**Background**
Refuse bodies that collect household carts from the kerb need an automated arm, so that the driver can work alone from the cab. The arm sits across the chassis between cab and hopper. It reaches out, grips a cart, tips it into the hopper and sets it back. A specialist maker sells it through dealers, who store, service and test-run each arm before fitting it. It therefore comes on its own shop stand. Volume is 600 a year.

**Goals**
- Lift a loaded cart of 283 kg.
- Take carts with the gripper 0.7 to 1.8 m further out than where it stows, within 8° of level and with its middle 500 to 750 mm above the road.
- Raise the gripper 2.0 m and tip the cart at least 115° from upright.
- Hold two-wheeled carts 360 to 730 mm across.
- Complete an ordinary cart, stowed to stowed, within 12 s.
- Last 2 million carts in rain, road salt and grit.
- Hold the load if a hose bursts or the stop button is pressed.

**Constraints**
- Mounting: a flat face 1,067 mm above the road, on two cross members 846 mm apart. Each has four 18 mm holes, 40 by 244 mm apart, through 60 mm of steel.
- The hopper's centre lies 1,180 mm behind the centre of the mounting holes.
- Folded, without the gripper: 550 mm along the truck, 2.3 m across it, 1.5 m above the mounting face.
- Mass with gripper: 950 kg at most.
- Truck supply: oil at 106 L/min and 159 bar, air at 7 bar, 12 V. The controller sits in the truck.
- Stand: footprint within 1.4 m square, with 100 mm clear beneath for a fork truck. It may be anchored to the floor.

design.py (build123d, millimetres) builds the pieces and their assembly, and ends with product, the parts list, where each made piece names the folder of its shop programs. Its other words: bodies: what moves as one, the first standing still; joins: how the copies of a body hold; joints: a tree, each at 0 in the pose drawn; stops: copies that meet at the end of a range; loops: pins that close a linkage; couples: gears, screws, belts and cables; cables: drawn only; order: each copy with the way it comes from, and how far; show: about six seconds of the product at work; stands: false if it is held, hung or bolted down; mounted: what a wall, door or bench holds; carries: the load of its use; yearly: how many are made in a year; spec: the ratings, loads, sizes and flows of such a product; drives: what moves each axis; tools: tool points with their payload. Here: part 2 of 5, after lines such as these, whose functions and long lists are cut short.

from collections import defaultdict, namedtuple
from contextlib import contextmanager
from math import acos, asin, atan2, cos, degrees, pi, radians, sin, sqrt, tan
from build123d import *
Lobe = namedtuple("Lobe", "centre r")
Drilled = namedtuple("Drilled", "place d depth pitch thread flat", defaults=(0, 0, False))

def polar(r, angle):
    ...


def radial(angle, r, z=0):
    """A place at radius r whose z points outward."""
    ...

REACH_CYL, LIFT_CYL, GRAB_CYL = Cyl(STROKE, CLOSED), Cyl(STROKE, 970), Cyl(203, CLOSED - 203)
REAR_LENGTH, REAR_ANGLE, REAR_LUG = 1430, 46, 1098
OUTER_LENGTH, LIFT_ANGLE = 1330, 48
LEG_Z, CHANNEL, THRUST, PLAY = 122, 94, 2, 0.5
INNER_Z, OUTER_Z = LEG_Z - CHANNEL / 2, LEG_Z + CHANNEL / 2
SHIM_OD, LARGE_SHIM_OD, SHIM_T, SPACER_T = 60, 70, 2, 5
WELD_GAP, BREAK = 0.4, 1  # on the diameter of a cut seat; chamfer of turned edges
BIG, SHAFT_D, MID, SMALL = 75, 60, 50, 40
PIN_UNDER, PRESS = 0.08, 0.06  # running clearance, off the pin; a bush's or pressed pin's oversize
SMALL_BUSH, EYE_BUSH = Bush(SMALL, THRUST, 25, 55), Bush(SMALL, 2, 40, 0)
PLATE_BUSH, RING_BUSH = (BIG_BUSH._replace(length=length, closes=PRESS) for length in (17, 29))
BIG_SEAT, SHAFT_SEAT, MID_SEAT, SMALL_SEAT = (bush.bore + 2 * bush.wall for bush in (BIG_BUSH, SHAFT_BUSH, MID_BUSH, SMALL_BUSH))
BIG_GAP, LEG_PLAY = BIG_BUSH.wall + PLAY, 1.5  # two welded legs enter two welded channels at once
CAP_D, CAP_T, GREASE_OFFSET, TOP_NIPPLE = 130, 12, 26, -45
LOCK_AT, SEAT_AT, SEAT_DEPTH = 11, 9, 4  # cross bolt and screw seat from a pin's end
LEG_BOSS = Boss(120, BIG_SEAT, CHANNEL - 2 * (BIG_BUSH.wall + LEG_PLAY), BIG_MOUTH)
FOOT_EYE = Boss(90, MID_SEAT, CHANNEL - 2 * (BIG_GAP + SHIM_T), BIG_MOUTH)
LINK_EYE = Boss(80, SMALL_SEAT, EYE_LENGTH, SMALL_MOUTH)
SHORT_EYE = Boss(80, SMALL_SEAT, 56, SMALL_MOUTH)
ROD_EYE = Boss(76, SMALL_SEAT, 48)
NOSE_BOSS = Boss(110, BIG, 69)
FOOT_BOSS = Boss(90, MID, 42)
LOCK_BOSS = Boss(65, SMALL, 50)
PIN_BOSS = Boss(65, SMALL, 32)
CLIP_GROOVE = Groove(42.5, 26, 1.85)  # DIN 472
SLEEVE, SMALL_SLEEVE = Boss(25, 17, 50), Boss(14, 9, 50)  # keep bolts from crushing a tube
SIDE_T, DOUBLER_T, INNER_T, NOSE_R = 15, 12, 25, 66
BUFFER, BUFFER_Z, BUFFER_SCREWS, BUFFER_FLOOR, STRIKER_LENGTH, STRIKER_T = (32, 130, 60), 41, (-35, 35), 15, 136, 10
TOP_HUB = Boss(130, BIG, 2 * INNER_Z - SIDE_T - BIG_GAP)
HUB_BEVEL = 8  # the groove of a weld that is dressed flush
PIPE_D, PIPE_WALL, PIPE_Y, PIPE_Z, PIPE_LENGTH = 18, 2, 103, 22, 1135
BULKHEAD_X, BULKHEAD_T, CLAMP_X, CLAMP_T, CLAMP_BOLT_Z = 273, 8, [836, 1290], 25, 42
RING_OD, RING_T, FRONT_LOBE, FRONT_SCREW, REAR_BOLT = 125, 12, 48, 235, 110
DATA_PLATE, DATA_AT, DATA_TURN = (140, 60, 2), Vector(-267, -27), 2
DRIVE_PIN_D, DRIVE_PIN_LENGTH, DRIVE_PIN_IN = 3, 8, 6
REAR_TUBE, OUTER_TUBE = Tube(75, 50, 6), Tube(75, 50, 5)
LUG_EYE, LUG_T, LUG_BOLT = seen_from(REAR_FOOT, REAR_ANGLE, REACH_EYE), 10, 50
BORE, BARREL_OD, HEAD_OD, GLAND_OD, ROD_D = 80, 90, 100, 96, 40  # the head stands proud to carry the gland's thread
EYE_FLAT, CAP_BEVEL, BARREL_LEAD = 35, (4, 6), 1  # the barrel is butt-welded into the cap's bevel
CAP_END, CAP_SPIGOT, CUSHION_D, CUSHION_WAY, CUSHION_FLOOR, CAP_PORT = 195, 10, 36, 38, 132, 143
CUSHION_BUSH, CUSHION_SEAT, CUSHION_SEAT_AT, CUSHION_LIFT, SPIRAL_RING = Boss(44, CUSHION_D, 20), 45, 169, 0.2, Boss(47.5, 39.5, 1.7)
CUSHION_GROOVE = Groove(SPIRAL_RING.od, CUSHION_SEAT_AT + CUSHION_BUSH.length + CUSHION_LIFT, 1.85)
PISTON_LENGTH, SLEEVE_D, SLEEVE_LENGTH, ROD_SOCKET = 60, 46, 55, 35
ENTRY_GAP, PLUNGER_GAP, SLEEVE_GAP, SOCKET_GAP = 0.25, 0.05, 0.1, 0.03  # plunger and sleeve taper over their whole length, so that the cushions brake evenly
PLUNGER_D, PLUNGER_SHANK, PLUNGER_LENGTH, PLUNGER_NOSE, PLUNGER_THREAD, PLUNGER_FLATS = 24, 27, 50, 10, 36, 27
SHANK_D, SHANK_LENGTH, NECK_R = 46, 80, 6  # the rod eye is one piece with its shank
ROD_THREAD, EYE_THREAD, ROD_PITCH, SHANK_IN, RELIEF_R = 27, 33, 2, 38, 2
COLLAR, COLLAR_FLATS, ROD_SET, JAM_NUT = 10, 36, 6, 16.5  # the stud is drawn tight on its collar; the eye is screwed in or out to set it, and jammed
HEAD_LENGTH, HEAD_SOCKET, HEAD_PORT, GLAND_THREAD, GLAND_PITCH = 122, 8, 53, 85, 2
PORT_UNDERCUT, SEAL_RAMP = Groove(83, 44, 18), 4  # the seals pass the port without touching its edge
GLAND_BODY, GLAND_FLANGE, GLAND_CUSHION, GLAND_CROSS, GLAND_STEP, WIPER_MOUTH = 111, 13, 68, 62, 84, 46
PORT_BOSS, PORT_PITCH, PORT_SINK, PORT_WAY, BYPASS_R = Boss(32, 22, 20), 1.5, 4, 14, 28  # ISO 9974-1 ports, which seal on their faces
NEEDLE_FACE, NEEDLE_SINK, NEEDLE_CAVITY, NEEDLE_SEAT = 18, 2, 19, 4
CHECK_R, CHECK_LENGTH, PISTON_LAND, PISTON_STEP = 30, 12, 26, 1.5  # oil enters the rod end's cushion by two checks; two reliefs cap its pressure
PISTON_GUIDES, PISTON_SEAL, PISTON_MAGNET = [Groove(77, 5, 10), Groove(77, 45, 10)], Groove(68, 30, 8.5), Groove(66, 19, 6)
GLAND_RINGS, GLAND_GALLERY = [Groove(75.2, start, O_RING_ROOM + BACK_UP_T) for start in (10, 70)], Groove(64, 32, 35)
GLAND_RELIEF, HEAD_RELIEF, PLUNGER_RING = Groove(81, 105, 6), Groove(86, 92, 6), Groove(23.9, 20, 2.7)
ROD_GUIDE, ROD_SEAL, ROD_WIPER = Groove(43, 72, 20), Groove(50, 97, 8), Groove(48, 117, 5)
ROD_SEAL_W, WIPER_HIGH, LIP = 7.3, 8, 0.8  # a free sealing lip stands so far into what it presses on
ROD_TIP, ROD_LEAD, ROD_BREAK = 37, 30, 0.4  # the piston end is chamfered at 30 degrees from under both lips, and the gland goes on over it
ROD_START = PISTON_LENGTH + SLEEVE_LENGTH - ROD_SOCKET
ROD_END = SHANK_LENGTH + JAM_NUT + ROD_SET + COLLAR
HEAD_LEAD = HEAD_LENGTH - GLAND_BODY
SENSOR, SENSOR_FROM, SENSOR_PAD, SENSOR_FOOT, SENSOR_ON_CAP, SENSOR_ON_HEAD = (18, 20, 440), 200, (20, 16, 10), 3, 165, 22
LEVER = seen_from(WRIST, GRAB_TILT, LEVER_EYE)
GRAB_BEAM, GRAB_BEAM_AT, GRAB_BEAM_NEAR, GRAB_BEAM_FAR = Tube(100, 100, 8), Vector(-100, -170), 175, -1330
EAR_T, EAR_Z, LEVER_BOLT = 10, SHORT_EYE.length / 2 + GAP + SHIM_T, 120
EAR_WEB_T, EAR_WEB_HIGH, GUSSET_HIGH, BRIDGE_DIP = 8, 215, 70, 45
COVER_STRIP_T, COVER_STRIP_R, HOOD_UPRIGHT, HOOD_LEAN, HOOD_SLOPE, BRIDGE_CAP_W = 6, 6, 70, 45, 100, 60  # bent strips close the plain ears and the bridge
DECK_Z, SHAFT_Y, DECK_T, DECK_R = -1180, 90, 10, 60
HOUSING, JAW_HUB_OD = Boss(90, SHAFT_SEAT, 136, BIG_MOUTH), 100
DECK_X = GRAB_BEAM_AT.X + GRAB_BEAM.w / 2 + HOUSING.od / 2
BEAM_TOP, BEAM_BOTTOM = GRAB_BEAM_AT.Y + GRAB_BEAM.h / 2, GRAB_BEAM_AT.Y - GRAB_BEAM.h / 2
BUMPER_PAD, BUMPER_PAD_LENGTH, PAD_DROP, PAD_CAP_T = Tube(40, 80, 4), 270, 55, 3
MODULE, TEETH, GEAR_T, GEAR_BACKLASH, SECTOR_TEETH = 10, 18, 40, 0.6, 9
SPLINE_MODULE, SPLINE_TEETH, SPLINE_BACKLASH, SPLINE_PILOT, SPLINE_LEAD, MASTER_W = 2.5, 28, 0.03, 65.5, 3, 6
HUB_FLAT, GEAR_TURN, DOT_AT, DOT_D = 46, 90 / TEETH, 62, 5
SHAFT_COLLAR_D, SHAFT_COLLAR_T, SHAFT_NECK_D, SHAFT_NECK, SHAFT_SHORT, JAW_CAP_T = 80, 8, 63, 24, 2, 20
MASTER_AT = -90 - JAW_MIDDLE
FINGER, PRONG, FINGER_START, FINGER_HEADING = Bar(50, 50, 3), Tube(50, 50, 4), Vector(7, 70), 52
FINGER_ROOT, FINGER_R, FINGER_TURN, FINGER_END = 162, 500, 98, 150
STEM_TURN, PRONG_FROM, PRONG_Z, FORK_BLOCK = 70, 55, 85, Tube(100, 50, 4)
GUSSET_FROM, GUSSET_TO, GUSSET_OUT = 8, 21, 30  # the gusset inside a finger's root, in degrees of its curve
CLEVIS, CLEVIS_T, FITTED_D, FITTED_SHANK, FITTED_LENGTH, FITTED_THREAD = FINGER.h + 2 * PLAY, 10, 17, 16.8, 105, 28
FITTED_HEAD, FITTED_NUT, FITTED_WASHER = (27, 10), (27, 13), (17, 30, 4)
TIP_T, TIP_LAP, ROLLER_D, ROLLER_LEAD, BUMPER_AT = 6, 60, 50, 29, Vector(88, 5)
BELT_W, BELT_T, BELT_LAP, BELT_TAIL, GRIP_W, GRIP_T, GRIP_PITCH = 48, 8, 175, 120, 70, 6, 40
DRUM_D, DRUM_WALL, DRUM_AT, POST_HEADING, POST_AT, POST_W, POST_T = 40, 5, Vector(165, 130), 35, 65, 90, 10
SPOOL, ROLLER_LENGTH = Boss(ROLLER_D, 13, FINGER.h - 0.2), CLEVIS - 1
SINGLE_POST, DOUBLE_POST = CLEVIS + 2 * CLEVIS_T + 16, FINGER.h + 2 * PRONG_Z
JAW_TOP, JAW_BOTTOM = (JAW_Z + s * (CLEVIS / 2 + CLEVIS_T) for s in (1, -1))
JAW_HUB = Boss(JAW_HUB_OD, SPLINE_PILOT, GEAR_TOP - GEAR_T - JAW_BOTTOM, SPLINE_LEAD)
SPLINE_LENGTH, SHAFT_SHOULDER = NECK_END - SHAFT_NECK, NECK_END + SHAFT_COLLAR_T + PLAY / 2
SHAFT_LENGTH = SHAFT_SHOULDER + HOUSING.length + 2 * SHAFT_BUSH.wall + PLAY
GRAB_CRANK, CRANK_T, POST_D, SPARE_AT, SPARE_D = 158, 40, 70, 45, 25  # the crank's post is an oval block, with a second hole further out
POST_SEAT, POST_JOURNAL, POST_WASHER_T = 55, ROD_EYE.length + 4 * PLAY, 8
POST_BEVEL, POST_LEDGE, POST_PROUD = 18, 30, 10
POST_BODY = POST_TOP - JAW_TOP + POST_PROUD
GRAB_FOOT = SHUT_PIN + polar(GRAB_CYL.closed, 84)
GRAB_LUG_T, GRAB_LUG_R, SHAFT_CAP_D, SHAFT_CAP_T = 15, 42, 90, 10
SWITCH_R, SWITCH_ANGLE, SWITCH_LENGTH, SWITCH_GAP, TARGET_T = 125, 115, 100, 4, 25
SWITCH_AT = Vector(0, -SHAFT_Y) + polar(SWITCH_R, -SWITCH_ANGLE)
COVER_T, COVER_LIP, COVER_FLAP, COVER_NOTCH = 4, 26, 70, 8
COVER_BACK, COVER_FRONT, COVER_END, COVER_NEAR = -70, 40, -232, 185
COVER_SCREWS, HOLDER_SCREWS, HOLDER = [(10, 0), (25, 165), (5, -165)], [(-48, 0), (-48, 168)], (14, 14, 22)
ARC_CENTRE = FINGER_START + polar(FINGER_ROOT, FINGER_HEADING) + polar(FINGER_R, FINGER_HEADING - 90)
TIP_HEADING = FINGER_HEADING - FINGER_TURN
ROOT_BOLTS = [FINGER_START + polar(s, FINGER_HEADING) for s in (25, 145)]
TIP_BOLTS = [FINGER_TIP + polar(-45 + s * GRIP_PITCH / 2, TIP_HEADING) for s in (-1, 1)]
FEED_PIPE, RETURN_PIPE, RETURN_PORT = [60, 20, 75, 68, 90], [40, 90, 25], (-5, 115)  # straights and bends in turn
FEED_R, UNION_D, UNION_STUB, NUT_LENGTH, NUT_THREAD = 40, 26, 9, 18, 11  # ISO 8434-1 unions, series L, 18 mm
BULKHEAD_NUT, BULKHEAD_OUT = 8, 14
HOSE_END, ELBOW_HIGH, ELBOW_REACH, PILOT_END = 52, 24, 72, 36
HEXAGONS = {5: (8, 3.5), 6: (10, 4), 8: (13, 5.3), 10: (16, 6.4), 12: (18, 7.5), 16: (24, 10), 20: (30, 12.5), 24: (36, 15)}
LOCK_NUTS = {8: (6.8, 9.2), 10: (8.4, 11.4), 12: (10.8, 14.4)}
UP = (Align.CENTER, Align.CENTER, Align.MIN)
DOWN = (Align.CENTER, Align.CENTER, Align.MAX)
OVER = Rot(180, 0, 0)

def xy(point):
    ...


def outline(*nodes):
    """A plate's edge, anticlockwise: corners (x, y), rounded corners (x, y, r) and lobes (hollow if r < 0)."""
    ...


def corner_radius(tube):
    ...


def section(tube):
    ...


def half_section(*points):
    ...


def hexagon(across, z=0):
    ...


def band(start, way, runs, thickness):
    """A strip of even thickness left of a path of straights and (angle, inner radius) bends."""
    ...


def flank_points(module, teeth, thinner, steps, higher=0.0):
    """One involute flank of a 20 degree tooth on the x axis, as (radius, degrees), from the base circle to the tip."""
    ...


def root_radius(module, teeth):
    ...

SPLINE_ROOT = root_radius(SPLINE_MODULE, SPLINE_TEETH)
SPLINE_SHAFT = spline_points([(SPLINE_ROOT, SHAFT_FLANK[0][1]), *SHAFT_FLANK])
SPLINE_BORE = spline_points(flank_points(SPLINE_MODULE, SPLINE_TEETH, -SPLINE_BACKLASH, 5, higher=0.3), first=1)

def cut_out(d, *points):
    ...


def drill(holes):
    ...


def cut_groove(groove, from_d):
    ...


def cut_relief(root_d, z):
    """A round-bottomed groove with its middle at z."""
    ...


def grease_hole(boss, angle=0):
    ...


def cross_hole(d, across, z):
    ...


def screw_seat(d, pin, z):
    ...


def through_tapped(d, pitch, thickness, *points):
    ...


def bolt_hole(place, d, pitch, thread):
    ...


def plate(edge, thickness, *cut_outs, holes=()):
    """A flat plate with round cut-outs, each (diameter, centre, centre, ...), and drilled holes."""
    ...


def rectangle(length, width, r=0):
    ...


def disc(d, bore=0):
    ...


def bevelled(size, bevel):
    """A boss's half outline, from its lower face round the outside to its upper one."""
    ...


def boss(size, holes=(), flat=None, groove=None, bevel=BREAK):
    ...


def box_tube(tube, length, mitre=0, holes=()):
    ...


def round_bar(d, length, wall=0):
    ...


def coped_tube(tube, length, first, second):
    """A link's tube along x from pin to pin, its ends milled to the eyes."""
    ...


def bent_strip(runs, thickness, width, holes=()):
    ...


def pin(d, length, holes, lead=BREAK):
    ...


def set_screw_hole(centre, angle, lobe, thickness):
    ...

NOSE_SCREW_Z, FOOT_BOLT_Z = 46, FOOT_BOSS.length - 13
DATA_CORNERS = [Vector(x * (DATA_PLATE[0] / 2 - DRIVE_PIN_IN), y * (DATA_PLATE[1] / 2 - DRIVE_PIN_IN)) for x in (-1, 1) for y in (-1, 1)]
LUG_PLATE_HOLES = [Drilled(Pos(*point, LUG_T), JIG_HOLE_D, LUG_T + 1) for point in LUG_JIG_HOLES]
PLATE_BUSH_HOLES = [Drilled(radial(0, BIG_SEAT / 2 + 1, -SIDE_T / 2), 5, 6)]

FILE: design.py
def bush_outline(bush):
    """Outside and inside as (radius, z), from the end that enters the seat; the flange lies on z = 0."""
    bore, seat, tip = (bush.bore + bush.closes) / 2, (bush.bore + PRESS) / 2 + bush.wall, bush.wall - bush.length
    outside = [(seat - 0.6, tip), (seat, tip + 1.5), (seat, 0), (bush.flange / 2, 0), (bush.flange / 2, bush.wall)]
    return outside, [(bore + 0.5, tip), (bore, tip + 0.5), (bore, bush.wall - 2), (bore + 2, bush.wall)]


def flanged_bush(bush, holes=()):
    outside, inside = bush_outline(bush)
    with BuildPart() as part:
        revolve(half_section(*outside, *inside[::-1]), Axis.Z)
        drill(holes)
    return part.part


def wrapped_bush(bush):
    """Its flange is turned out of the wall, round a root radius of one wall."""
    outside, inside = bush_outline(bush)
    with BuildPart() as part:
        revolve(half_section(*outside, *inside[::-1]), Axis.Z)
        fillet(part.edges().filter_by(GeomType.CIRCLE).filter_by_position(Axis.Z, 0, 0).sort_by(SortBy.RADIUS)[0], bush.wall)
    return part.part


def make_plate_bush():
    return flanged_bush(PLATE_BUSH, PLATE_BUSH_HOLES)


def make_ring_bush():
    return flanged_bush(RING_BUSH)


def make_front_collar():
    return plate(disc(PIN_BOSS.od + 3), RING_T, (SMALL + 1, (0, 0)))


def make_data_plate():
    return plate(rectangle(*DATA_PLATE[:2], 4), DATA_PLATE[2], (DRIVE_PIN_D + 0.4, *DATA_CORNERS))


def make_rear_tube():
    return coped_tube(REAR_TUBE, REAR_LENGTH, FOOT_EYE, LINK_EYE)


def make_lug_plate():
    edge = outline(Lobe(Vector(345, -7), 15), (1040, -100, 50), Lobe(LUG_EYE, 45), (1400, -46, 8), (1378, 8, 8))
    return plate(edge, LUG_T, (PIN_BOSS.od + WELD_GAP, LUG_EYE), holes=LUG_PLATE_HOLES)


def make_foot_eye():
    return boss(FOOT_EYE, grease_hole(FOOT_EYE))


def make_link_eye():
    return boss(LINK_EYE, grease_hole(LINK_EYE))


def make_short_eye():
    return boss(SHORT_EYE, grease_hole(SHORT_EYE))


def make_outer_tube():
    return coped_tube(OUTER_TUBE, OUTER_LENGTH, SHORT_EYE, LINK_EYE)


# ------------------------------------------------------------------ pins
NOSE_PIN = 2 * (OUTER_Z + NOSE_BOSS.length)
WRIST_PIN = 2 * OUTER_Z
TOP_PIN = 2 * OUTER_Z + SIDE_T + RING_T + BIG_GAP
FOOT_PIN = OUTER_Z + FOOT_BOSS.length - INNER_Z + INNER_T
LONG_PIN, SHORT_PIN, LEVER_PIN = (gap + LOCK_BOSS.length + PIN_BOSS.length for gap in (CHANNEL, REAR_TUBE.h, 2 * EAR_Z))
CYLINDER_PIN, CRANK_PIN_LENGTH = 138, REAR_TUBE.h + 2 * CLIP_GROOVE.start - PLAY
LONG_LEAD = 2.5  # lead-in of the long pins


def greaseway(length, offset, depth, turn=0):
    """A nipple's hole in a pin's end, and the cross drilling that feeds the bush."""
    return [Drilled(Rot(0, 0, turn) * Pos(0, offset, length), 10, depth + 3, 1, 9), Drilled(radial(90 + turn, BIG / 2, length - depth), 4, BIG / 2 - offset)]


def puller_hole(end, thread=15):
    return bolt_hole(end, 10, 1.5, thread)


def cap_holes(length):
    return bolt_hole(Pos(0, 0, length), 20, 2.5, 33) + bolt_hole(OVER, 20, 2.5, 33)


NOSE_PIN_HOLES = greaseway(NOSE_PIN, 0, 82) + [h for s in (-1, 1) for h in screw_seat(16, BIG, NOSE_PIN / 2 + s * (OUTER_Z + NOSE_SCREW_Z))]
TOP_PIN_HOLES = cap_holes(TOP_PIN) + greaseway(TOP_PIN, GREASE_OFFSET, 16, TOP_NIPPLE) + screw_seat(16, BIG, OUTER_Z - INNER_Z + TOP_HUB.length / 2)
WRIST_PIN_HOLES = cap_holes(WRIST_PIN) + screw_seat(16, BIG, WRIST_PIN / 2)
FOOT_PIN_HOLES = cross_hole(13, MID, FOOT_PIN - FOOT_BOSS.length + FOOT_BOLT_Z) + puller_hole(Pos(0, 0, FOOT_PIN), 35)
LONG_PIN_HOLES, SHORT_PIN_HOLES, LEVER_PIN_HOLES = (cross_hole(11, SMALL, length - LOCK_AT) + puller_hole(Pos(0, 0, length), 32)
                                                    for length in (LONG_PIN, SHORT_PIN, LEVER_PIN))
CYLINDER_PIN_HOLES = puller_hole(Pos(0, 0, CYLINDER_PIN)) + puller_hole(OVER) + screw_seat(8, SMALL, SEAT_AT)
CRANK_PIN_HOLES = puller_hole(OVER)
PIN_CAP_HOLES = [Drilled(Pos(0, GREASE_OFFSET, CAP_T), 16, CAP_T + 1)]


def make_nose_pin():
    return pin(BIG, NOSE_PIN, NOSE_PIN_HOLES, LONG_LEAD)


def make_top_pin():
    return pin(BIG, TOP_PIN, TOP_PIN_HOLES, LONG_LEAD)


def make_wrist_pin():
    return pin(BIG, WRIST_PIN, WRIST_PIN_HOLES, LONG_LEAD)


def make_foot_pin():
    return pin(MID, FOOT_PIN, FOOT_PIN_HOLES)


def make_long_link_pin():
    return pin(SMALL, LONG_PIN, LONG_PIN_HOLES)


def make_short_link_pin():
    return pin(SMALL, SHORT_PIN, SHORT_PIN_HOLES)


def make_lever_pin():
    return pin(SMALL, LEVER_PIN, LEVER_PIN_HOLES)


def make_cylinder_pin():
    return pin(SMALL, CYLINDER_PIN, CYLINDER_PIN_HOLES)


def make_crank_pin():
    return pin(SMALL, CRANK_PIN_LENGTH, CRANK_PIN_HOLES)


def make_pin_cap():
    return plate(disc(CAP_D), CAP_T, (21, (0, 0)), holes=PIN_CAP_HOLES)


def make_shim_washer():
    return plate(disc(SHIM_OD), SHIM_T, (SMALL + 0.5, (0, 0)))


def make_large_shim_washer():
    return plate(disc(LARGE_SHIM_OD), SHIM_T, (MID + 0.5, (0, 0)))


def make_spacer_washer():
    return plate(disc(SHIM_OD), SPACER_T, (SMALL + 0.5, (0, 0)))


# ------------------------------------------------------------------ cylinders
def head_start(cyl):
    return CAP_END + PISTON_LENGTH + cyl.stroke - HEAD_LEAD


def barrel_length(cyl):
    return head_start(cyl) + HEAD_SOCKET - CAP_END + CAP_SPIGOT


def rod_length(cyl):
    return cyl.closed - ROD_END - CAP_END - ROD_START


def port_seat(od, z):
    """The flat seat of a welded port boss."""
    return Drilled(radial(90, od / 2, z), PORT_BOSS.od + 0.25, PORT_SINK, flat=True)


def oil_way(od, z, to_r):
    return Drilled(radial(90, od / 2 - PORT_SINK, z), PORT_WAY, od / 2 - PORT_SINK - to_r)


def rod_holes(length):
    return bolt_hole(Pos(0, 0, length), ROD_THREAD, ROD_PITCH, SHANK_IN + 4) + bolt_hole(OVER, PLUNGER_D, 3, PLUNGER_THREAD + 7)


EYE_NIPPLE, ROD_NIPPLE = 115, 60
SPIGOT_R, PISTON_R, GLAND_R, SLEEVE_R, PLUNGER_R = BORE / 2 - 0.1, BORE / 2 - 0.25, BORE / 2 - 0.05, SLEEVE_D / 2, CUSHION_D / 2
SLEEVE_END, GLAND_END = PISTON_LENGTH + SLEEVE_LENGTH, GLAND_BODY + GLAND_FLANGE
PLUNGER_END, HEAD_STEP = ROD_START + PLUNGER_THREAD, HEAD_RELIEF.start + HEAD_RELIEF.width
CAP_SHOULDER, UNDERCUT_END, WIPER_END = CAP_END - CAP_SPIGOT, PORT_UNDERCUT.start + PORT_UNDERCUT.width, ROD_WIPER.start + ROD_WIPER.width
SHANK_END = COLLAR + ROD_SET + JAM_NUT + SHANK_IN
# Turned outlines as (radius, z), outside and inside, from the foot end on
CAP_OUTSIDE = [(30, EYE_FLAT), (BARREL_OD / 2, EYE_FLAT + 25), (BARREL_OD / 2, CAP_SHOULDER - CAP_BEVEL[1]), (BARREL_OD / 2 - CAP_BEVEL[0], CAP_SHOULDER),
               (SPIGOT_R, CAP_SHOULDER), (SPIGOT_R, CAP_END - BREAK), (SPIGOT_R - BREAK, CAP_END)]
CAP_INSIDE = [(CUSHION_WAY / 2, CUSHION_FLOOR), (CUSHION_WAY / 2, CUSHION_SEAT_AT), (CUSHION_SEAT / 2, CUSHION_SEAT_AT),
              (CUSHION_SEAT / 2, CAP_END - BREAK), (CUSHION_SEAT / 2 + BREAK, CAP_END)]
HEAD_OUTSIDE = [(HEAD_OD / 2, 0), (HEAD_OD / 2, HEAD_LENGTH - 2), (HEAD_OD / 2 - 2, HEAD_LENGTH)]
HEAD_UNDERCUT = [(BORE / 2, PORT_UNDERCUT.start - SEAL_RAMP), (PORT_UNDERCUT.d / 2, PORT_UNDERCUT.start),
                 (PORT_UNDERCUT.d / 2, UNDERCUT_END), (BORE / 2, UNDERCUT_END + SEAL_RAMP)]
HEAD_INSIDE = [(BARREL_OD / 2 + 0.1, 0), (BARREL_OD / 2 + 0.1, HEAD_SOCKET), (BORE / 2, HEAD_SOCKET), *HEAD_UNDERCUT, (BORE / 2, HEAD_RELIEF.start - SEAL_RAMP),
               (BORE / 2 + 1.4, HEAD_RELIEF.start), (GLAND_THREAD / 2, HEAD_RELIEF.start), (GLAND_THREAD / 2, HEAD_LENGTH)]
GLAND_OUTSIDE = [(GLAND_R - BREAK, 0), (GLAND_R, 2), (GLAND_R, GLAND_STEP), (GLAND_THREAD / 2 - 1.5, GLAND_STEP), (GLAND_THREAD / 2, GLAND_STEP + 1.5),
                 (GLAND_THREAD / 2, GLAND_BODY), (GLAND_OD / 2, GLAND_BODY), (GLAND_OD / 2, GLAND_END - 2), (GLAND_OD / 2 - 2, GLAND_END)]
GLAND_INSIDE = [(SLEEVE_R + BREAK, 0), (SLEEVE_R, BREAK), (SLEEVE_R, GLAND_CUSHION), (ROD_D / 2 + 0.25, GLAND_CUSHION),
                (ROD_D / 2 + 0.25, WIPER_END), (WIPER_MOUTH / 2, WIPER_END), (WIPER_MOUTH / 2, GLAND_END)]
PISTON_OUTSIDE = [(PISTON_R - BREAK, 0), (PISTON_R, BREAK), (PISTON_R, PISTON_LENGTH - PISTON_STEP), (PISTON_LAND, PISTON_LENGTH - PISTON_STEP),
                  (PISTON_LAND, PISTON_LENGTH), (SLEEVE_R - SLEEVE_GAP, PISTON_LENGTH), (SLEEVE_R - ENTRY_GAP, SLEEVE_END - 3), (SLEEVE_R - BREAK, SLEEVE_END)]
PISTON_INSIDE = [(PLUNGER_SHANK / 2 + 0.8, 0), (PLUNGER_SHANK / 2 + 0.05, 2), (PLUNGER_SHANK / 2 + 0.05, ROD_START),
                 (ROD_D / 2 + SOCKET_GAP, ROD_START), (ROD_D / 2 + SOCKET_GAP, SLEEVE_END - BREAK), (ROD_D / 2 + 0.6, SLEEVE_END)]
PLUNGER_OUTSIDE = [(PLUNGER_R - 2, -PLUNGER_LENGTH), (PLUNGER_R - ENTRY_GAP, PLUNGER_NOSE - PLUNGER_LENGTH), (PLUNGER_R - PLUNGER_GAP, 0),
                   (PLUNGER_SHANK / 2, 0), (PLUNGER_SHANK / 2, ROD_START - 18), (PLUNGER_D / 2, ROD_START - 13), (PLUNGER_D / 2, PLUNGER_END - 2),
                   (PLUNGER_D / 2 - 2, PLUNGER_END)]
SHANK_OUTSIDE = [(ROD_THREAD / 2 - 1.5, -SHANK_IN), (ROD_THREAD / 2, 1.5 - SHANK_IN), (ROD_THREAD / 2, 0), (ROD_D / 2, 0), (ROD_D / 2, COLLAR),
                 (EYE_THREAD / 2, COLLAR), (EYE_THREAD / 2, SHANK_END - 1.5), (EYE_THREAD / 2 - 1.5, SHANK_END)]
SHANK_RELIEFS = [(ROD_THREAD - 3, -RELIEF_R), (EYE_THREAD - 3, COLLAR + RELIEF_R)]
CAP_SEAT, HEAD_SEAT = port_seat(BARREL_OD, CAP_PORT), port_seat(HEAD_OD, HEAD_PORT)
NEEDLE_SPOT = Drilled(radial(-90, BARREL_OD / 2, CAP_PORT), NEEDLE_FACE, NEEDLE_SINK, flat=True)
NEEDLE_AT = NEEDLE_SPOT.place * Pos(0, 0, -NEEDLE_SINK)
CAP_HOLES = [
    oil_way(BARREL_OD, CAP_PORT, CUSHION_D / 2 - 3),
    Drilled(NEEDLE_AT, 10, NEEDLE_CAVITY, 1, 12),
    Drilled(NEEDLE_AT, NEEDLE_SEAT, BARREL_OD / 2 - CUSHION_D / 2),
    Drilled(Pos(0, -BYPASS_R, CAP_END), 5, CAP_END - CAP_PORT)]
HEAD_HOLES = [oil_way(HEAD_OD, HEAD_PORT, BORE / 2 - 2)]
CHECK_SEATS, CUSHION_SEATS = ([Pos(polar(CHECK_R, a + turn)) * OVER for a in (0, 180)] for turn in (45, 135))
GLAND_HOLES = [*[Drilled(seat, 8, HEAD_PORT - HEAD_LEAD, 1, CHECK_LENGTH + 3) for seat in CHECK_SEATS + CUSHION_SEATS],
               Drilled(radial(90, GLAND_GALLERY.d / 2, GLAND_CROSS), 9, GLAND_GALLERY.d + 1),
               *[Drilled(Pos(s * 37, 0, GLAND_END), 8, 8) for s in (-1, 1)]]
PORT_FACE = Pos(0, 0, PORT_BOSS.length)
PORT_BOSS_HOLES = [Drilled(PORT_FACE, PORT_WAY, PORT_BOSS.length + 1), Drilled(PORT_FACE, PORT_BOSS.bore, 17, PORT_PITCH, 14.5, True)]
EYE_SOCKET = Drilled(Pos(0, 0, -SHANK_LENGTH) * OVER, EYE_THREAD, SHANK_IN + 12, ROD_PITCH, SHANK_IN + 7, True)
ROD_EYE_HOLES = [Drilled(Rot(ROD_NIPPLE, 0, 0) * Pos(0, 0, -ROD_EYE.od / 2) * OVER, 10, (ROD_EYE.od - ROD_EYE.bore) / 2 + 3, 1, 9)]

SENSOR_PAD_HOLES = through_tapped(6, 1, SENSOR_PAD[2], (0, 0))
SENSOR_SEATS = [radial(0, BARREL_OD / 2, SENSOR_ON_CAP), radial(0, HEAD_OD / 2, head_start(REACH_CYL) + SENSOR_ON_HEAD)]


def make_cylinder_eye():
    return boss(LINK_EYE, grease_hole(LINK_EYE, EYE_NIPPLE), flat=EYE_FLAT)


def make_rod_eye():
    with BuildPart() as part:
        Sphere(ROD_EYE.od / 2)
        Cylinder(SHANK_D / 2, SHANK_LENGTH, align=DOWN)
        rims = part.edges().filter_by(GeomType.CIRCLE).filter_by(lambda rim: abs(rim.radius - SHANK_D / 2) < 0.01).sort_by(Axis.Z)
        fillet(rims[-1], NECK_R)
        chamfer(part.edges().sort_by(Axis.Z)[0], BREAK)
        Box(ROD_EYE.length, 2 * SHANK_LENGTH, 3 * SHANK_LENGTH, mode=Mode.INTERSECT)
        r, half = ROD_EYE.bore / 2, ROD_EYE.length / 2
        seat = half_section((0, -half), (r + BREAK, -half), (r, BREAK - half), (r, half - BREAK), (r + BREAK, half), (0, half))
        revolve(Rot(0, 90, 0) * seat, Axis.X, mode=Mode.SUBTRACT)
        drill([EYE_SOCKET, *ROD_EYE_HOLES])
    return part.part


def solid_round(size, holes):
    with BuildPart() as part:
        Cylinder(size.od / 2, size.length, align=UP)
        drill(holes)
    return part.part


def make_eye_shank():
    """The stud between the rod and its eye."""
    with BuildPart() as part:
        revolve(half_section((0, -SHANK_IN), *SHANK_OUTSIDE, (0, SHANK_END)), Axis.Z)
        for relief in SHANK_RELIEFS:
            cut_relief(*relief)
        with Locations(*[(0, s * (COLLAR_FLATS / 2 + 5)) for s in (-1, 1)]):
            Box(ROD_D, 10, COLLAR, align=UP, mode=Mode.SUBTRACT)
    return part.part


def make_port_boss():
    return solid_round(PORT_BOSS, PORT_BOSS_HOLES)


def make_sensor_pad():
    return plate(rectangle(*SENSOR_PAD[:2], 2), SENSOR_PAD[2], holes=SENSOR_PAD_HOLES)


def make_cylinder_cap():
    with BuildPart() as part:
        revolve(half_section((0, EYE_FLAT), *CAP_OUTSIDE, *CAP_INSIDE[::-1], (0, CUSHION_FLOOR)), Axis.Z)
        cut_groove(CUSHION_GROOVE, CUSHION_WAY)
        drill([CAP_SEAT, NEEDLE_SPOT, *CAP_HOLES])
    return part.part


def make_cushion_bush():
    return boss(CUSHION_BUSH)


def barrel_tube(cyl):
    with BuildPart() as part:
        extrude(disc(BARREL_OD, BORE), barrel_length(cyl))
        chamfer(part.edges().group_by(Axis.Z)[-1].sort_by(SortBy.RADIUS)[0], BARREL_LEAD)
    return part.part


def make_arm_barrel():
    return barrel_tube(REACH_CYL)


def make_grab_barrel():
    return barrel_tube(GRAB_CYL)


def make_cylinder_head():
    with BuildPart() as part:
        revolve(half_section(*HEAD_OUTSIDE, *HEAD_INSIDE[::-1]), Axis.Z)
        cut_groove(HEAD_RELIEF, BORE)
        drill([HEAD_SEAT, *HEAD_HOLES])
    return part.part


def make_gland():
    with BuildPart() as part:
        revolve(half_section(*GLAND_OUTSIDE, *GLAND_INSIDE[::-1]), Axis.Z)
        for groove in (*GLAND_RINGS, GLAND_GALLERY, GLAND_RELIEF):
            cut_groove(groove, HEAD_OD)
        for groove in (ROD_GUIDE, ROD_SEAL, ROD_WIPER):
            cut_groove(groove, ROD_D)
        drill(GLAND_HOLES)
    return part.part


def make_piston():
    with BuildPart() as part:
        revolve(half_section(*PISTON_OUTSIDE, *PISTON_INSIDE[::-1]), Axis.Z)
        for groove in (*PISTON_GUIDES, PISTON_SEAL, PISTON_MAGNET):
            cut_groove(groove, BORE)
    return part.part


def make_cushion_plunger():
    """Bolts the piston to the rod; its tapered head throttles the oil at the end of the stroke."""
    with BuildPart() as part:
        revolve(half_section((0, -PLUNGER_LENGTH), *PLUNGER_OUTSIDE, (0, PLUNGER_END)), Axis.Z)
        cut_groove(PLUNGER_RING, CUSHION_D)
        with Locations(*[(s * (PLUNGER_FLATS / 2 + 5), 0, -PLUNGER_LENGTH) for s in (-1, 1)]):
            Box(10, CUSHION_D, PLUNGER_NOSE, align=UP, mode=Mode.SUBTRACT)
    return part.part


def piston_rod(cyl):
    r, length, slope = ROD_D / 2, rod_length(cyl), tan(radians(ROD_LEAD))
    edge = [(ROD_TIP / 2, 0), (r, (r - ROD_TIP / 2) / slope), (r, length - ROD_BREAK / slope), (r - ROD_BREAK, length)]
    with BuildPart() as part:
        revolve(half_section((0, 0), *edge, (0, length)), Axis.Z)
        drill(rod_holes(length))
    return part.part


def make_reach_rod():
    return piston_rod(REACH_CYL)


def make_lift_rod():
    return piston_rod(LIFT_CYL)


def make_grab_rod():
    return piston_rod(GRAB_CYL)


# ------------------------------------------------------------------ grabber
EAR_LEFT, EAR_RIGHT, EAR_FOOT = GRAB_BEAM_AT.X - 66, GRAB_BEAM_AT.X + 66, BEAM_BOTTOM - 16
HOOD_RUNS = [HOOD_UPRIGHT, (-HOOD_LEAN, COVER_STRIP_R), HOOD_SLOPE]
BRIDGE_HALF = LEG_Z - EAR_Z - EAR_T
BRIDGE_SLOPE = degrees(atan2(BRIDGE_DIP, BRIDGE_HALF))
BRIDGE_WING = Vector(BRIDGE_HALF, BRIDGE_DIP).length - (COVER_STRIP_R + COVER_STRIP_T) * BRIDGE_DIP / BRIDGE_HALF
BRIDGE_CAP_RUNS = [BRIDGE_WING, (2 * BRIDGE_SLOPE, COVER_STRIP_R), BRIDGE_WING]
BEAM_IN_DECK = DECK_X - GRAB_BEAM_AT.X
DECK_HOLES = through_tapped(6, 1, DECK_T, *COVER_SCREWS)
GRAB_LUG_HOLES = [set_screw_hole(Vector(0, 0), 180, GRAB_LUG_R, GRAB_LUG_T)]
SHAFT_HOLES = cap_holes(SHAFT_LENGTH)
SHAFT_RELIEF = (SHAFT_D - 0.8, SHAFT_SHOULDER + RELIEF_R)
MASTER_CUT = SPLINE_ROOT * cos(radians(180 / SPLINE_TEETH)) - 0.1
GEAR_HOLES = [Drilled(Pos(DOT_AT, 0) * OVER, DOT_D, 1)]
POST_PIN_HOLES = bolt_hole(Pos(0, 0, POST_JOURNAL), 20, 2.5, 33)
POST_HOLES = [Drilled(Pos(x, 0, POST_BODY), d, POST_SEAT, flat=True) for x, d in ((0, SMALL), (SPARE_AT, SPARE_D))]
COVER_HOLES = [(6.6, *COVER_SCREWS), (5.5, *HOLDER_SCREWS)]
SPLINE_OD = SPLINE_MODULE * (SPLINE_TEETH + 2)
FINGER_RUNS = [FINGER_ROOT, (FINGER_TURN, FINGER_R), FINGER_END]
STEM_RUNS = [FINGER_ROOT, (STEM_TURN, FINGER_R)]
PRONG_RUNS = [(FINGER_TURN - PRONG_FROM, FINGER_R), FINGER_END]
PRONG_START, PRONG_HEADING = ARC_CENTRE + polar(FINGER_R, FINGER_HEADING + 90 - PRONG_FROM), FINGER_HEADING - PRONG_FROM
ROOT_HOLES = [Drilled(Pos(p.X, p.Y, FINGER.h / 2), FITTED_D, FINGER.h + 1) for p in ROOT_BOLTS]
CLEVIS_HOLES = [Drilled(Pos(p.X, p.Y, CLEVIS_T), FITTED_D, CLEVIS_T + 1) for p in ROOT_BOLTS]
TIP_HOLES, PRONG_HOLES = ([Drilled(Pos(p) * radial(TIP_HEADING + 90, FINGER.w / 2), d, FINGER.w + 1) for p in TIP_BOLTS] for d in (9, SMALL_SLEEVE.od))


def make_grabber_beam():
    return box_tube(GRAB_BEAM, GRAB_BEAM_NEAR - GRAB_BEAM_FAR)


def ear(edge, *seats):
    with BuildPart() as part:
        with BuildSketch():
            add(edge)
            with Locations(xy(GRAB_BEAM_AT)):
                RectangleRounded(GRAB_BEAM.w + WELD_GAP, GRAB_BEAM.h + WELD_GAP, GRAB_BEAM.wall, mode=Mode.SUBTRACT)
            for d, centre in ((LEG_BOSS.od + WELD_GAP, (0, 0)), *seats):
                cut_out(d, centre)
        extrude(amount=EAR_T)
    return part.part


def make_lever_ear():
    edge = outline((EAR_LEFT, EAR_FOOT, 15), (EAR_RIGHT, EAR_FOOT, 15), Lobe(Vector(0, 0), 74), Lobe(LEVER, 46), (EAR_LEFT, 40, 200))
    return ear(edge, (PIN_BOSS.od + WELD_GAP, LEVER))


def make_plain_ear():
    return ear(outline((EAR_LEFT, EAR_FOOT, 15), (EAR_RIGHT, EAR_FOOT, 15), Lobe(Vector(0, 0), 74), (EAR_LEFT, -20, 100)))


def make_ear_web():
    return plate(rectangle(2 * EAR_Z, EAR_WEB_HIGH), EAR_WEB_T)


def make_ear_hood():
    return bent_strip(HOOD_RUNS, COVER_STRIP_T, 2 * EAR_Z)


def make_ear_bridge():
    edge = outline((-BRIDGE_HALF, 0), (BRIDGE_HALF, 0), (BRIDGE_HALF, GUSSET_HIGH), (0, GUSSET_HIGH - BRIDGE_DIP, COVER_STRIP_R), (-BRIDGE_HALF, GUSSET_HIGH))
    return plate(edge, EAR_WEB_T)


def make_bridge_cap():
    return bent_strip(BRIDGE_CAP_RUNS, COVER_STRIP_T, BRIDGE_CAP_W)


def make_ear_gusset():
    return plate(outline((0, 0), (130, 0), (130, 10), (10, GUSSET_HIGH), (0, GUSSET_HIGH)), EAR_WEB_T)


def make_deck_plate():
    near, far, end = Vector(0, SHAFT_Y), Vector(0, -SHAFT_Y), GRAB_BEAM_FAR - DECK_Z
    edge = outline((BEAM_IN_DECK, end), (BEAM_IN_DECK, 215, 10), (35, 215, 20), Lobe(near, DECK_R), Lobe(Vector(-80, 0), -45), Lobe(far, DECK_R),
                   Lobe(Vector(-72, -158), -20), Lobe(SWITCH_AT, 17), (30, end - 30, 20))
    return plate(edge, DECK_T, (HOUSING.od + WELD_GAP, near, far), (18.5, SWITCH_AT), holes=DECK_HOLES)


def make_shaft_housing():
    return boss(HOUSING, grease_hole(HOUSING))


def make_bumper_pad():
    return box_tube(BUMPER_PAD, BUMPER_PAD_LENGTH)


def make_pad_cap():
    return plate(rectangle(BUMPER_PAD.w - 4, BUMPER_PAD.h - 4, 4), PAD_CAP_T)


def make_pad_gusset():
    out, high = BUMPER_PAD.w - 4, PAD_DROP - PAD_CAP_T - corner_radius(GRAB_BEAM)
    return plate(outline((0, 0), (out, 0), (out, 6), (6, high), (0, high)), EAR_WEB_T)


def make_cylinder_lug():
    root = BEAM_IN_DECK - GRAB_FOOT.X
    return plate(outline(Lobe(Vector(0, 0), GRAB_LUG_R), (root, -70, 10), (root, GRAB_LUG_R, 10)), GRAB_LUG_T, (SMALL, (0, 0)), holes=GRAB_LUG_HOLES)


def make_grabber_shaft():
    """A neck under the collar lets the hob run out."""
    r = SPLINE_OD / 2
    with BuildPart() as part:
        with BuildSketch():
            Polygon(*SPLINE_SHAFT, align=None)
            with Locations((MASTER_CUT, 0)):
                Rectangle(SPLINE_OD, MASTER_W, align=(Align.MIN, Align.CENTER), mode=Mode.SUBTRACT)
        extrude(amount=SPLINE_LENGTH + RELIEF_R)
        revolve(half_section((r - SPLINE_LEAD - 1, -1), (r + 1, -1), (r + 1, SPLINE_LEAD + 1)), Axis.Z, mode=Mode.SUBTRACT)
        rounds((SHAFT_COLLAR_D, SHAFT_SHOULDER - SPLINE_LENGTH - RELIEF_R), (SHAFT_RELIEF[0] + 2 * RELIEF_R, RELIEF_R),
               (SHAFT_D - PIN_UNDER, SHAFT_LENGTH - SHAFT_RELIEF[1]), z=SPLINE_LENGTH + RELIEF_R)
        chamfer(part.edges().filter_by(GeomType.CIRCLE).sort_by(Axis.Z)[-1], BREAK)
        cut_relief(*SHAFT_RELIEF)
        with BuildSketch(Plane.XZ):
            with Locations((SHAFT_NECK_D / 2, SPLINE_LENGTH)):
                RectangleRounded(SHAFT_NECK, SHAFT_NECK, RELIEF_R, align=Align.MIN)
        revolve(axis=Axis.Z, mode=Mode.SUBTRACT)
        drill(SHAFT_HOLES)
    return part.part


def gear_outline():
    """Involute flanks drawn as arcs, with a full round root between them; the back is left at the root circle."""
    flank = flank_points(MODULE, TEETH, GEAR_BACKLASH / 2, 8)
    root, foot, middle, tip = root_radius(MODULE, TEETH), flank[0], flank[4], flank[-1]
    pitch = 360 / TEETH
    with BuildSketch(mode=Mode.PRIVATE) as shape:
        with BuildLine():
            for k in range(SECTOR_TEETH):
                centre = (k - SECTOR_TEETH // 2) * pitch + GEAR_TURN
                for s in (-1, 1):
                    ThreePointArc(*[polar(r, centre + s * a) for r, a in (foot, middle, tip)])
                    TangentArc(polar(root, centre + s * pitch / 2), polar(foot[0], centre + s * foot[1]), tangent=polar(1, centre + s * (pitch / 2 - 90)))
                Line(polar(tip[0], centre - tip[1]), polar(tip[0], centre + tip[1]))
            ThreePointArc(*[polar(root, a + GEAR_TURN) for a in (SECTOR_TEETH * pitch / 2, 180, -SECTOR_TEETH * pitch / 2)])
        make_face()
    return shape.sketch


def cut_spline(length):
    """A splined bore with a lead-in at both ends."""
    r = SPLINE_PILOT / 2
    revolve(half_section((0, 0), (r + SPLINE_LEAD, 0), (r, SPLINE_LEAD), (r, length - SPLINE_LEAD), (r + SPLINE_LEAD, length), (0, length)),
            Axis.Z, mode=Mode.SUBTRACT)
    with BuildSketch(mode=Mode.PRIVATE) as teeth:
        Polygon(*SPLINE_BORE, align=None)
    extrude(teeth.sketch, length, mode=Mode.SUBTRACT)


def make_gear_sector():
    with BuildPart() as part:
        with BuildSketch():
            add(gear_outline())
        extrude(amount=GEAR_T)
        cut_spline(GEAR_T)
        drill(GEAR_HOLES)
    return part.part


def make_jaw_hub():
    with BuildPart() as part:
        revolve(half_section((0, 0), *bevelled(JAW_HUB, HUB_BEVEL), (0, JAW_HUB.length)), Axis.Z)
        with Locations((HUB_FLAT, 0)):
            Box(JAW_HUB_OD, JAW_HUB_OD, JAW_TOP - JAW_BOTTOM, align=(Align.MIN, Align.CENTER, Align.MIN), mode=Mode.SUBTRACT)
        cut_spline(JAW_HUB.length)
    return part.part


def by_drum(along, out):
    """A point along the belt's tail from the drum's centre, and out toward the finger."""
    return DRUM_AT + Vector(along, out).rotate(Axis.Z, POST_HEADING)


def make_jaw_plate():
    start, end, face = POST_AT - POST_W / 2, POST_AT + POST_W / 2, DRUM_D / 2 + BELT_T
    notch = [xy(by_drum(*p)) for p in ((start, face), (start, face + POST_T), (end, face + POST_T))]
    edge = outline(Lobe(Vector(0, 0), 62), Lobe(BUMPER_AT, 26), Lobe(DRUM_AT, DRUM_D / 2 + 10), *notch, (*xy(by_drum(end, face + 28)), 10),
                   Lobe(ROOT_BOLTS[1], 34), (-24, 104, 30))
    with BuildSketch(mode=Mode.PRIVATE) as seat:
        Circle((JAW_HUB_OD + WELD_GAP) / 2)
        with Locations(Rot(0, 0, MASTER_AT) * Pos(HUB_FLAT + WELD_GAP / 2, 0)):
            Rectangle(JAW_HUB_OD, JAW_HUB_OD, align=(Align.MIN, Align.CENTER), mode=Mode.SUBTRACT)
    return plate(edge - seat.sketch, CLEVIS_T, (DRUM_D + WELD_GAP, DRUM_AT), (13, BUMPER_AT), holes=CLEVIS_HOLES)


def make_finger_shim():
    return plate(outline(*[Lobe(point, FINGER.w / 2 - FINGER.r) for point in ROOT_BOLTS]), PLAY, (FITTED_D + 1, *ROOT_BOLTS))


def post_holes(levels):
    return [Drilled(Pos(s * GRIP_PITCH / 2, y, POST_T), 9, POST_T + 1) for y in levels for s in (-1, 1)]


def make_single_belt_post():
    return plate(rectangle(POST_W, SINGLE_POST, 6), POST_T, holes=post_holes([0]))


def make_double_belt_post():
    return plate(rectangle(POST_W, DOUBLE_POST, 6), POST_T, holes=post_holes([-PRONG_Z, PRONG_Z]))


def make_single_belt_drum():
    return round_bar(DRUM_D, SINGLE_POST, DRUM_WALL)


def make_double_belt_drum():
    return round_bar(DRUM_D, DOUBLE_POST, DRUM_WALL)


def make_tip_spool():
    return boss(SPOOL)


def post_outline(gap=0):
    return outline(*[Lobe(Vector(x, 0), (POST_D + gap) / 2) for x in (0, SPARE_AT)])


def crank_blank():
    edge = outline(Lobe(Vector(0, 0), 70), Lobe(Vector(GRAB_CRANK + SPARE_AT, 0), POST_D / 2 + POST_LEDGE))
    return plate(edge, CRANK_T, (JAW_HUB_OD + WELD_GAP, (0, 0)))


def make_crank_plate():
    with BuildPart() as part:
        add(crank_blank())
        extrude(Pos(GRAB_CRANK, 0) * post_outline(WELD_GAP), CRANK_T, dir=(0, 0, 1), mode=Mode.SUBTRACT)
        chamfer([edge for face in part.faces().filter_by(Axis.Z) for edge in face.inner_wires().sort_by(Axis.X)[-1].edges()], POST_BEVEL)
    return part.part


def make_crank_post():
    with BuildPart() as part:
        extrude(post_outline(), POST_BODY, dir=(0, 0, 1))
        drill(POST_HOLES)
        chamfer(part.faces().sort_by(Axis.Z)[-1].inner_wires().edges(), BREAK)
    return part.part


def make_post_pin():
    """Pressed into the crank's post below z = 0; the rod eye runs on it above."""
    with BuildPart() as part:
        Cylinder((SMALL + PRESS) / 2, POST_SEAT, align=DOWN)
        Cylinder((SMALL - PIN_UNDER) / 2, POST_JOURNAL, align=UP)
        rims = part.edges().filter_by(GeomType.CIRCLE).sort_by(Axis.Z)
        chamfer([rims[0], rims[-1]], BREAK)
        drill(POST_PIN_HOLES)
    return part.part


def make_post_washer():
    return plate(disc(POST_D), POST_WASHER_T, (21, (0, 0)))


def make_shaft_cap():
    return plate(disc(SHAFT_CAP_D), SHAFT_CAP_T, (21, (0, 0)))


def make_jaw_cap():
    return plate(disc(SHAFT_CAP_D), JAW_CAP_T, (21, (0, 0)))


def make_switch_target():
    return plate(outline((-18, -16, 4), (18, -16, 15), (38, -26, 10), (62, -14, 10), (52, 16, 12), (-18, 16, 4)), TARGET_T)


def tube_path(start, way, runs):
    """Straights and (angle, radius) bends to the right, in the xy plane."""
    with BuildLine(mode=Mode.PRIVATE) as path:
        here = start
        for run in runs:
            if isinstance(run, tuple):
                centre = here + polar(run[1], way - 90)
                ThreePointArc(*[centre + polar(run[1], way + 90 - run[0] * k / 2) for k in range(3)])
                way -= run[0]
                here = centre + polar(run[1], way + 90)
            else:
                Line(here, here := here + polar(run, way))
    return path.wire()


def bent_tube(profile, start, way, runs, holes=()):
    path = tube_path(start, way, runs)
    with BuildPart() as part:
        sweep(Plane(start, x_dir=polar(1, way - 90), z_dir=polar(1, way)) * profile, path)
        drill(holes)
    return part.part


def make_single_finger():
    return bent_tube(rectangle(*FINGER), FINGER_START, FINGER_HEADING, FINGER_RUNS, ROOT_HOLES + TIP_HOLES)


def make_finger_stem():
    return bent_tube(rectangle(*FINGER), FINGER_START, FINGER_HEADING, STEM_RUNS, ROOT_HOLES)


def make_finger_prong():
    return bent_tube(section(PRONG), PRONG_START, PRONG_HEADING, PRONG_RUNS, PRONG_HOLES)


def make_finger_gusset():
    def inside(turn, out=0):
        return ARC_CENTRE + polar(FINGER_R - FINGER.w / 2 - out, FINGER_HEADING + 90 - turn)

    with BuildPart() as part:
        with BuildSketch():
            with BuildLine():
                ThreePointArc(inside(GUSSET_FROM), inside((GUSSET_FROM + GUSSET_TO) / 2), inside(GUSSET_TO))
                Polyline(inside(GUSSET_TO), inside(GUSSET_TO, 6), inside(GUSSET_FROM, GUSSET_OUT), inside(GUSSET_FROM))
            make_face()
        extrude(amount=EAR_WEB_T, dir=(0, 0, 1))
    return part.part


def make_fork_block():
    return box_tube(FORK_BLOCK, PRONG_Z - FINGER.h)


def make_tip_plate():
    back = -ROLLER_LEAD - TIP_LAP
    return plate(outline((back, -19, 5), Lobe(Vector(0, 0), 22), (back, 19, 5)), TIP_T, (13, (0, 0)))


def make_belt_grip():
    return plate(rectangle(GRIP_W, BELT_W, 6), GRIP_T, (9, (-GRIP_PITCH / 2, 0), (GRIP_PITCH / 2, 0)))


def cover_top():
    with BuildSketch(mode=Mode.PRIVATE) as shape:
        add(outline((COVER_BACK, COVER_END), (COVER_FRONT, COVER_END), (COVER_FRONT, COVER_NEAR, 12), (COVER_BACK, COVER_NEAR)))
        with Locations((COVER_BACK, COVER_END)):
            Rectangle(COVER_NOTCH, COVER_NOTCH, align=Align.MIN, mode=Mode.SUBTRACT)
        cut_out(HOUSING.od + 14, (0, SHAFT_Y), (0, -SHAFT_Y))
        for holes in COVER_HOLES:
            cut_out(*holes)
    return shape.sketch


def make_switch_cover():
    """Guards the switch and its lead: a lip along the back, and a flap at the end."""
    with BuildPart() as part:
        extrude(cover_top(), COVER_T, dir=(0, 0, 1))
        lip = Plane((COVER_BACK, COVER_END + COVER_NOTCH, 0), x_dir=(-1, 0, 0), z_dir=(0, 1, 0))
        extrude(lip * band((0, 0), 0, [(-90, COVER_T), COVER_LIP], COVER_T), COVER_NEAR - COVER_END - COVER_NOTCH, dir=(0, 1, 0))
        flap = Plane((COVER_FRONT, COVER_END, 0), x_dir=(0, -1, 0), z_dir=(-1, 0, 0))
        extrude(flap * band((0, 0), 0, [(-90, COVER_T), COVER_FLAP], COVER_T), COVER_FRONT - COVER_BACK - COVER_NOTCH, dir=(-1, 0, 0))
    return part.part


FEED_RUNS, RETURN_RUNS = ([(run, FEED_R) if k % 2 else run for k, run in enumerate(pipe)] for pipe in (FEED_PIPE, RETURN_PIPE))


def make_feed_pipe():
    return bent_tube(disc(PIPE_D, PIPE_D - 2 * PIPE_WALL), Vector(0, 0), 90, FEED_RUNS)


def make_return_pipe():
    return bent_tube(disc(PIPE_D, PIPE_D - 2 * PIPE_WALL), Vector(0, 0), 90, RETURN_RUNS)

# ------------------------------------------------------------------ bought parts
def hex_head(across, high, z=0):
    """A hexagon with its corners chamfered, added to the part in work."""
    reach, edge = across / sqrt(3), across * 0.06
    side = [(across / 2 - 0.1, z), (reach + 0.1, z + edge), (reach + 0.1, z + high - edge), (across / 2 - 0.1, z + high)]
    barrel = revolve(half_section((0, z), *side, (0, z + high)), Axis.Z, mode=Mode.PRIVATE)
    add(barrel & extrude(hexagon(across, z), high, mode=Mode.PRIVATE))


def rounds(*steps, z=0):
    """Stacked (diameter, length) rounds from z upward, added to the part in work."""
    for d, length in steps:
        with Locations((0, 0, z)):
            Cylinder(d / 2, length, align=UP)
        z += length


def bore(d):
    Cylinder(d / 2, 1000, mode=Mode.SUBTRACT)


def make_bolt(d, length):
    with BuildPart() as part:
        hex_head(*HEXAGONS[d])
        rounds((d, length), z=-length)
    return part.part


def make_fitted_bolt():
    with BuildPart() as part:
        hex_head(*FITTED_HEAD)
        rounds((16, FITTED_THREAD), (FITTED_SHANK, FITTED_LENGTH - FITTED_THREAD), z=-FITTED_LENGTH)
    return part.part


def make_cap_screw():
    with BuildPart() as part:
        rounds((8, 30), (13, 8), z=-30)
        chamfer(part.edges().sort_by(Axis.Z)[-1], 0.8)
        extrude(hexagon(6, 8), -4.4, mode=Mode.SUBTRACT)
    return part.part


def make_pan_screw():
    with BuildPart() as part:
        rounds((5, 10), (9.5, 3.7), z=-10)
        fillet(part.edges().sort_by(Axis.Z)[-1], 2.5)
        with Locations(Pos(0, 0, 3.7), Pos(0, 0, 3.7) * Rot(0, 0, 90)):
            Box(4.9, 1, 2.4, align=DOWN, mode=Mode.SUBTRACT)
    return part.part


def make_drive_pin():
    with BuildPart() as part:
        rounds((DRIVE_PIN_D + PRESS, DRIVE_PIN_LENGTH), (5.2, 1.8), z=-DRIVE_PIN_LENGTH)
        fillet(part.edges().sort_by(Axis.Z)[-1], 1.5)
    return part.part


def make_lock_nut(d):
    with BuildPart() as part:
        high, collar = LOCK_NUTS[d]
        hex_head(HEXAGONS[d][0], high)
        rounds((HEXAGONS[d][0] * 0.9, collar - high), z=high)
        bore(d)
    return part.part


def make_thin_nut(d, across, high):
    with BuildPart() as part:
        hex_head(across, high)
        bore(d)
    return part.part


def make_set_screw():
    with BuildPart() as part:
        rounds((8, 20), z=-20)
        extrude(hexagon(4), -4, mode=Mode.SUBTRACT)
    return part.part


def make_eye_bush():
    with BuildPart() as part:
        extrude(disc(SMALL_SEAT + PRESS, EYE_BUSH.bore), EYE_BUSH.length)
        chamfer(part.edges().filter_by(GeomType.CIRCLE), 0.6)
    return part.part


def make_buffer():
    with BuildPart() as part:
        Box(*BUFFER, align=UP)
        fillet(part.edges().group_by(Axis.Z)[-1].filter_by(Axis.X), 4)
        with Locations(*[(0, y, BUFFER[2]) for y in BUFFER_SCREWS]):
            CounterBoreHole(4.5, 7, BUFFER[2] - BUFFER_FLOOR)
    return part.part


def turned_ring(*points):
    with BuildPart() as part:
        revolve(half_section(*points), Axis.Z)
    return part.part


def make_rod_seal():
    """A U-cup, open toward the oil."""
    a, b = ROD_D / 2, ROD_SEAL.d / 2
    return turned_ring((a - LIP, 0), (a + 1, 0), ((a + b) / 2, 4.5), (b - 1, 0), (b + LIP / 2, 0), (b, 3), (b, ROD_SEAL_W), (a + 0.15, ROD_SEAL_W), (a + 0.15, 4))


def make_rod_wiper():
    a, b, high = ROD_D / 2, ROD_WIPER.d / 2, ROD_WIPER.width
    return turned_ring((a + 0.3, 0), (b, 0), (b, high), (WIPER_MOUTH / 2 - 0.2, high), (a + 0.6, WIPER_HIGH), (a - LIP / 2, WIPER_HIGH), (a + 0.3, high))


def make_piston_seal():
    a, b = PISTON_SEAL.d / 2, BORE / 2
    return turned_ring((a, 0), (b - 4, 0), (b + LIP, 2.5), (b + LIP, 5.5), (b - 4, 8), (a, 8))


def make_piston_magnet():
    with BuildPart() as part:
        extrude(disc(BORE - 2, PISTON_MAGNET.d), PISTON_MAGNET.width - 0.2)
        split(bisect_by=Plane.YZ.offset(0.5))
    return part.part


def make_check_valve():
    with BuildPart() as part:
        rounds((8, CHECK_LENGTH), z=-CHECK_LENGTH)
        extrude(hexagon(4), -3, mode=Mode.SUBTRACT)
        bore(3.5)
    return part.part


def make_o_ring(inside, cord):
    with BuildPart() as part:
        Torus((inside + cord) / 2, cord / 2)
    return part.part


def make_circlip():
    with BuildPart() as part:
        with BuildSketch():
            Circle(CLIP_GROOVE.d / 2)
            Circle(17, mode=Mode.SUBTRACT)
            Rectangle(30, 8, align=(Align.MIN, Align.CENTER), mode=Mode.SUBTRACT)
        extrude(amount=1.75)
    return part.part


def make_grease_nipple():
    with BuildPart() as part:
        hex_head(11, 5)
        rounds((10, 6), z=-6)
        rounds((5, 6), z=5)
        with Locations((0, 0, 12)):
            Sphere(3.3)
    return part.part


def make_needle_valve():
    """Seals on the cap's spot face; as drawn its cone leaves 2.4 mm2 of the seat open, and 0.7 mm further in it shuts."""
    with BuildPart() as part:
        with Locations((0, 0, -NEEDLE_CAVITY - 3.5)):
            Cone(1.2, 3, 6, align=UP)
        rounds((6, NEEDLE_CAVITY - 12.5), (10, 10), (15, NEEDLE_SINK), z=2.5 - NEEDLE_CAVITY)
        hex_head(13, 6, NEEDLE_SINK)
        rounds((6, 4), z=NEEDLE_SINK + 6)
    return part.part


FERRULE, BULKHEAD_STUB = [(20, 4), (28, 34)], BULKHEAD_T + BULKHEAD_OUT + UNION_STUB


def pilot_end():
    with BuildPart(mode=Mode.PRIVATE) as part:
        rounds((9, 12), (12, PILOT_END - 12))
        bore(4)
    return part.part


def make_pilot_elbow():
    """Screws into a port; its hose leaves along +x, and a pilot hose along -x."""
    with BuildPart() as part:
        rounds((PORT_BOSS.bore, 12), z=-12)
        hex_head(27, 8)
        rounds((22, 28), z=8)
        with Locations(Pos(0, 0, 24) * Rot(0, 90, 0)):
            Cylinder(10, 26, align=UP)
            add(Pos(0, 0, 20) * make_thin_nut(10, 26, 16))
            with Locations((0, 0, 36)):
                Cylinder(13, 36, align=UP)
            Cylinder(6, 72, align=UP, mode=Mode.SUBTRACT)
        add(Pos(-4, 0, ELBOW_HIGH) * Rot(0, -90, 0) * pilot_end())
        with Locations((0, 0, -12)):
            Cylinder(6, 40, align=UP, mode=Mode.SUBTRACT)
    return part.part
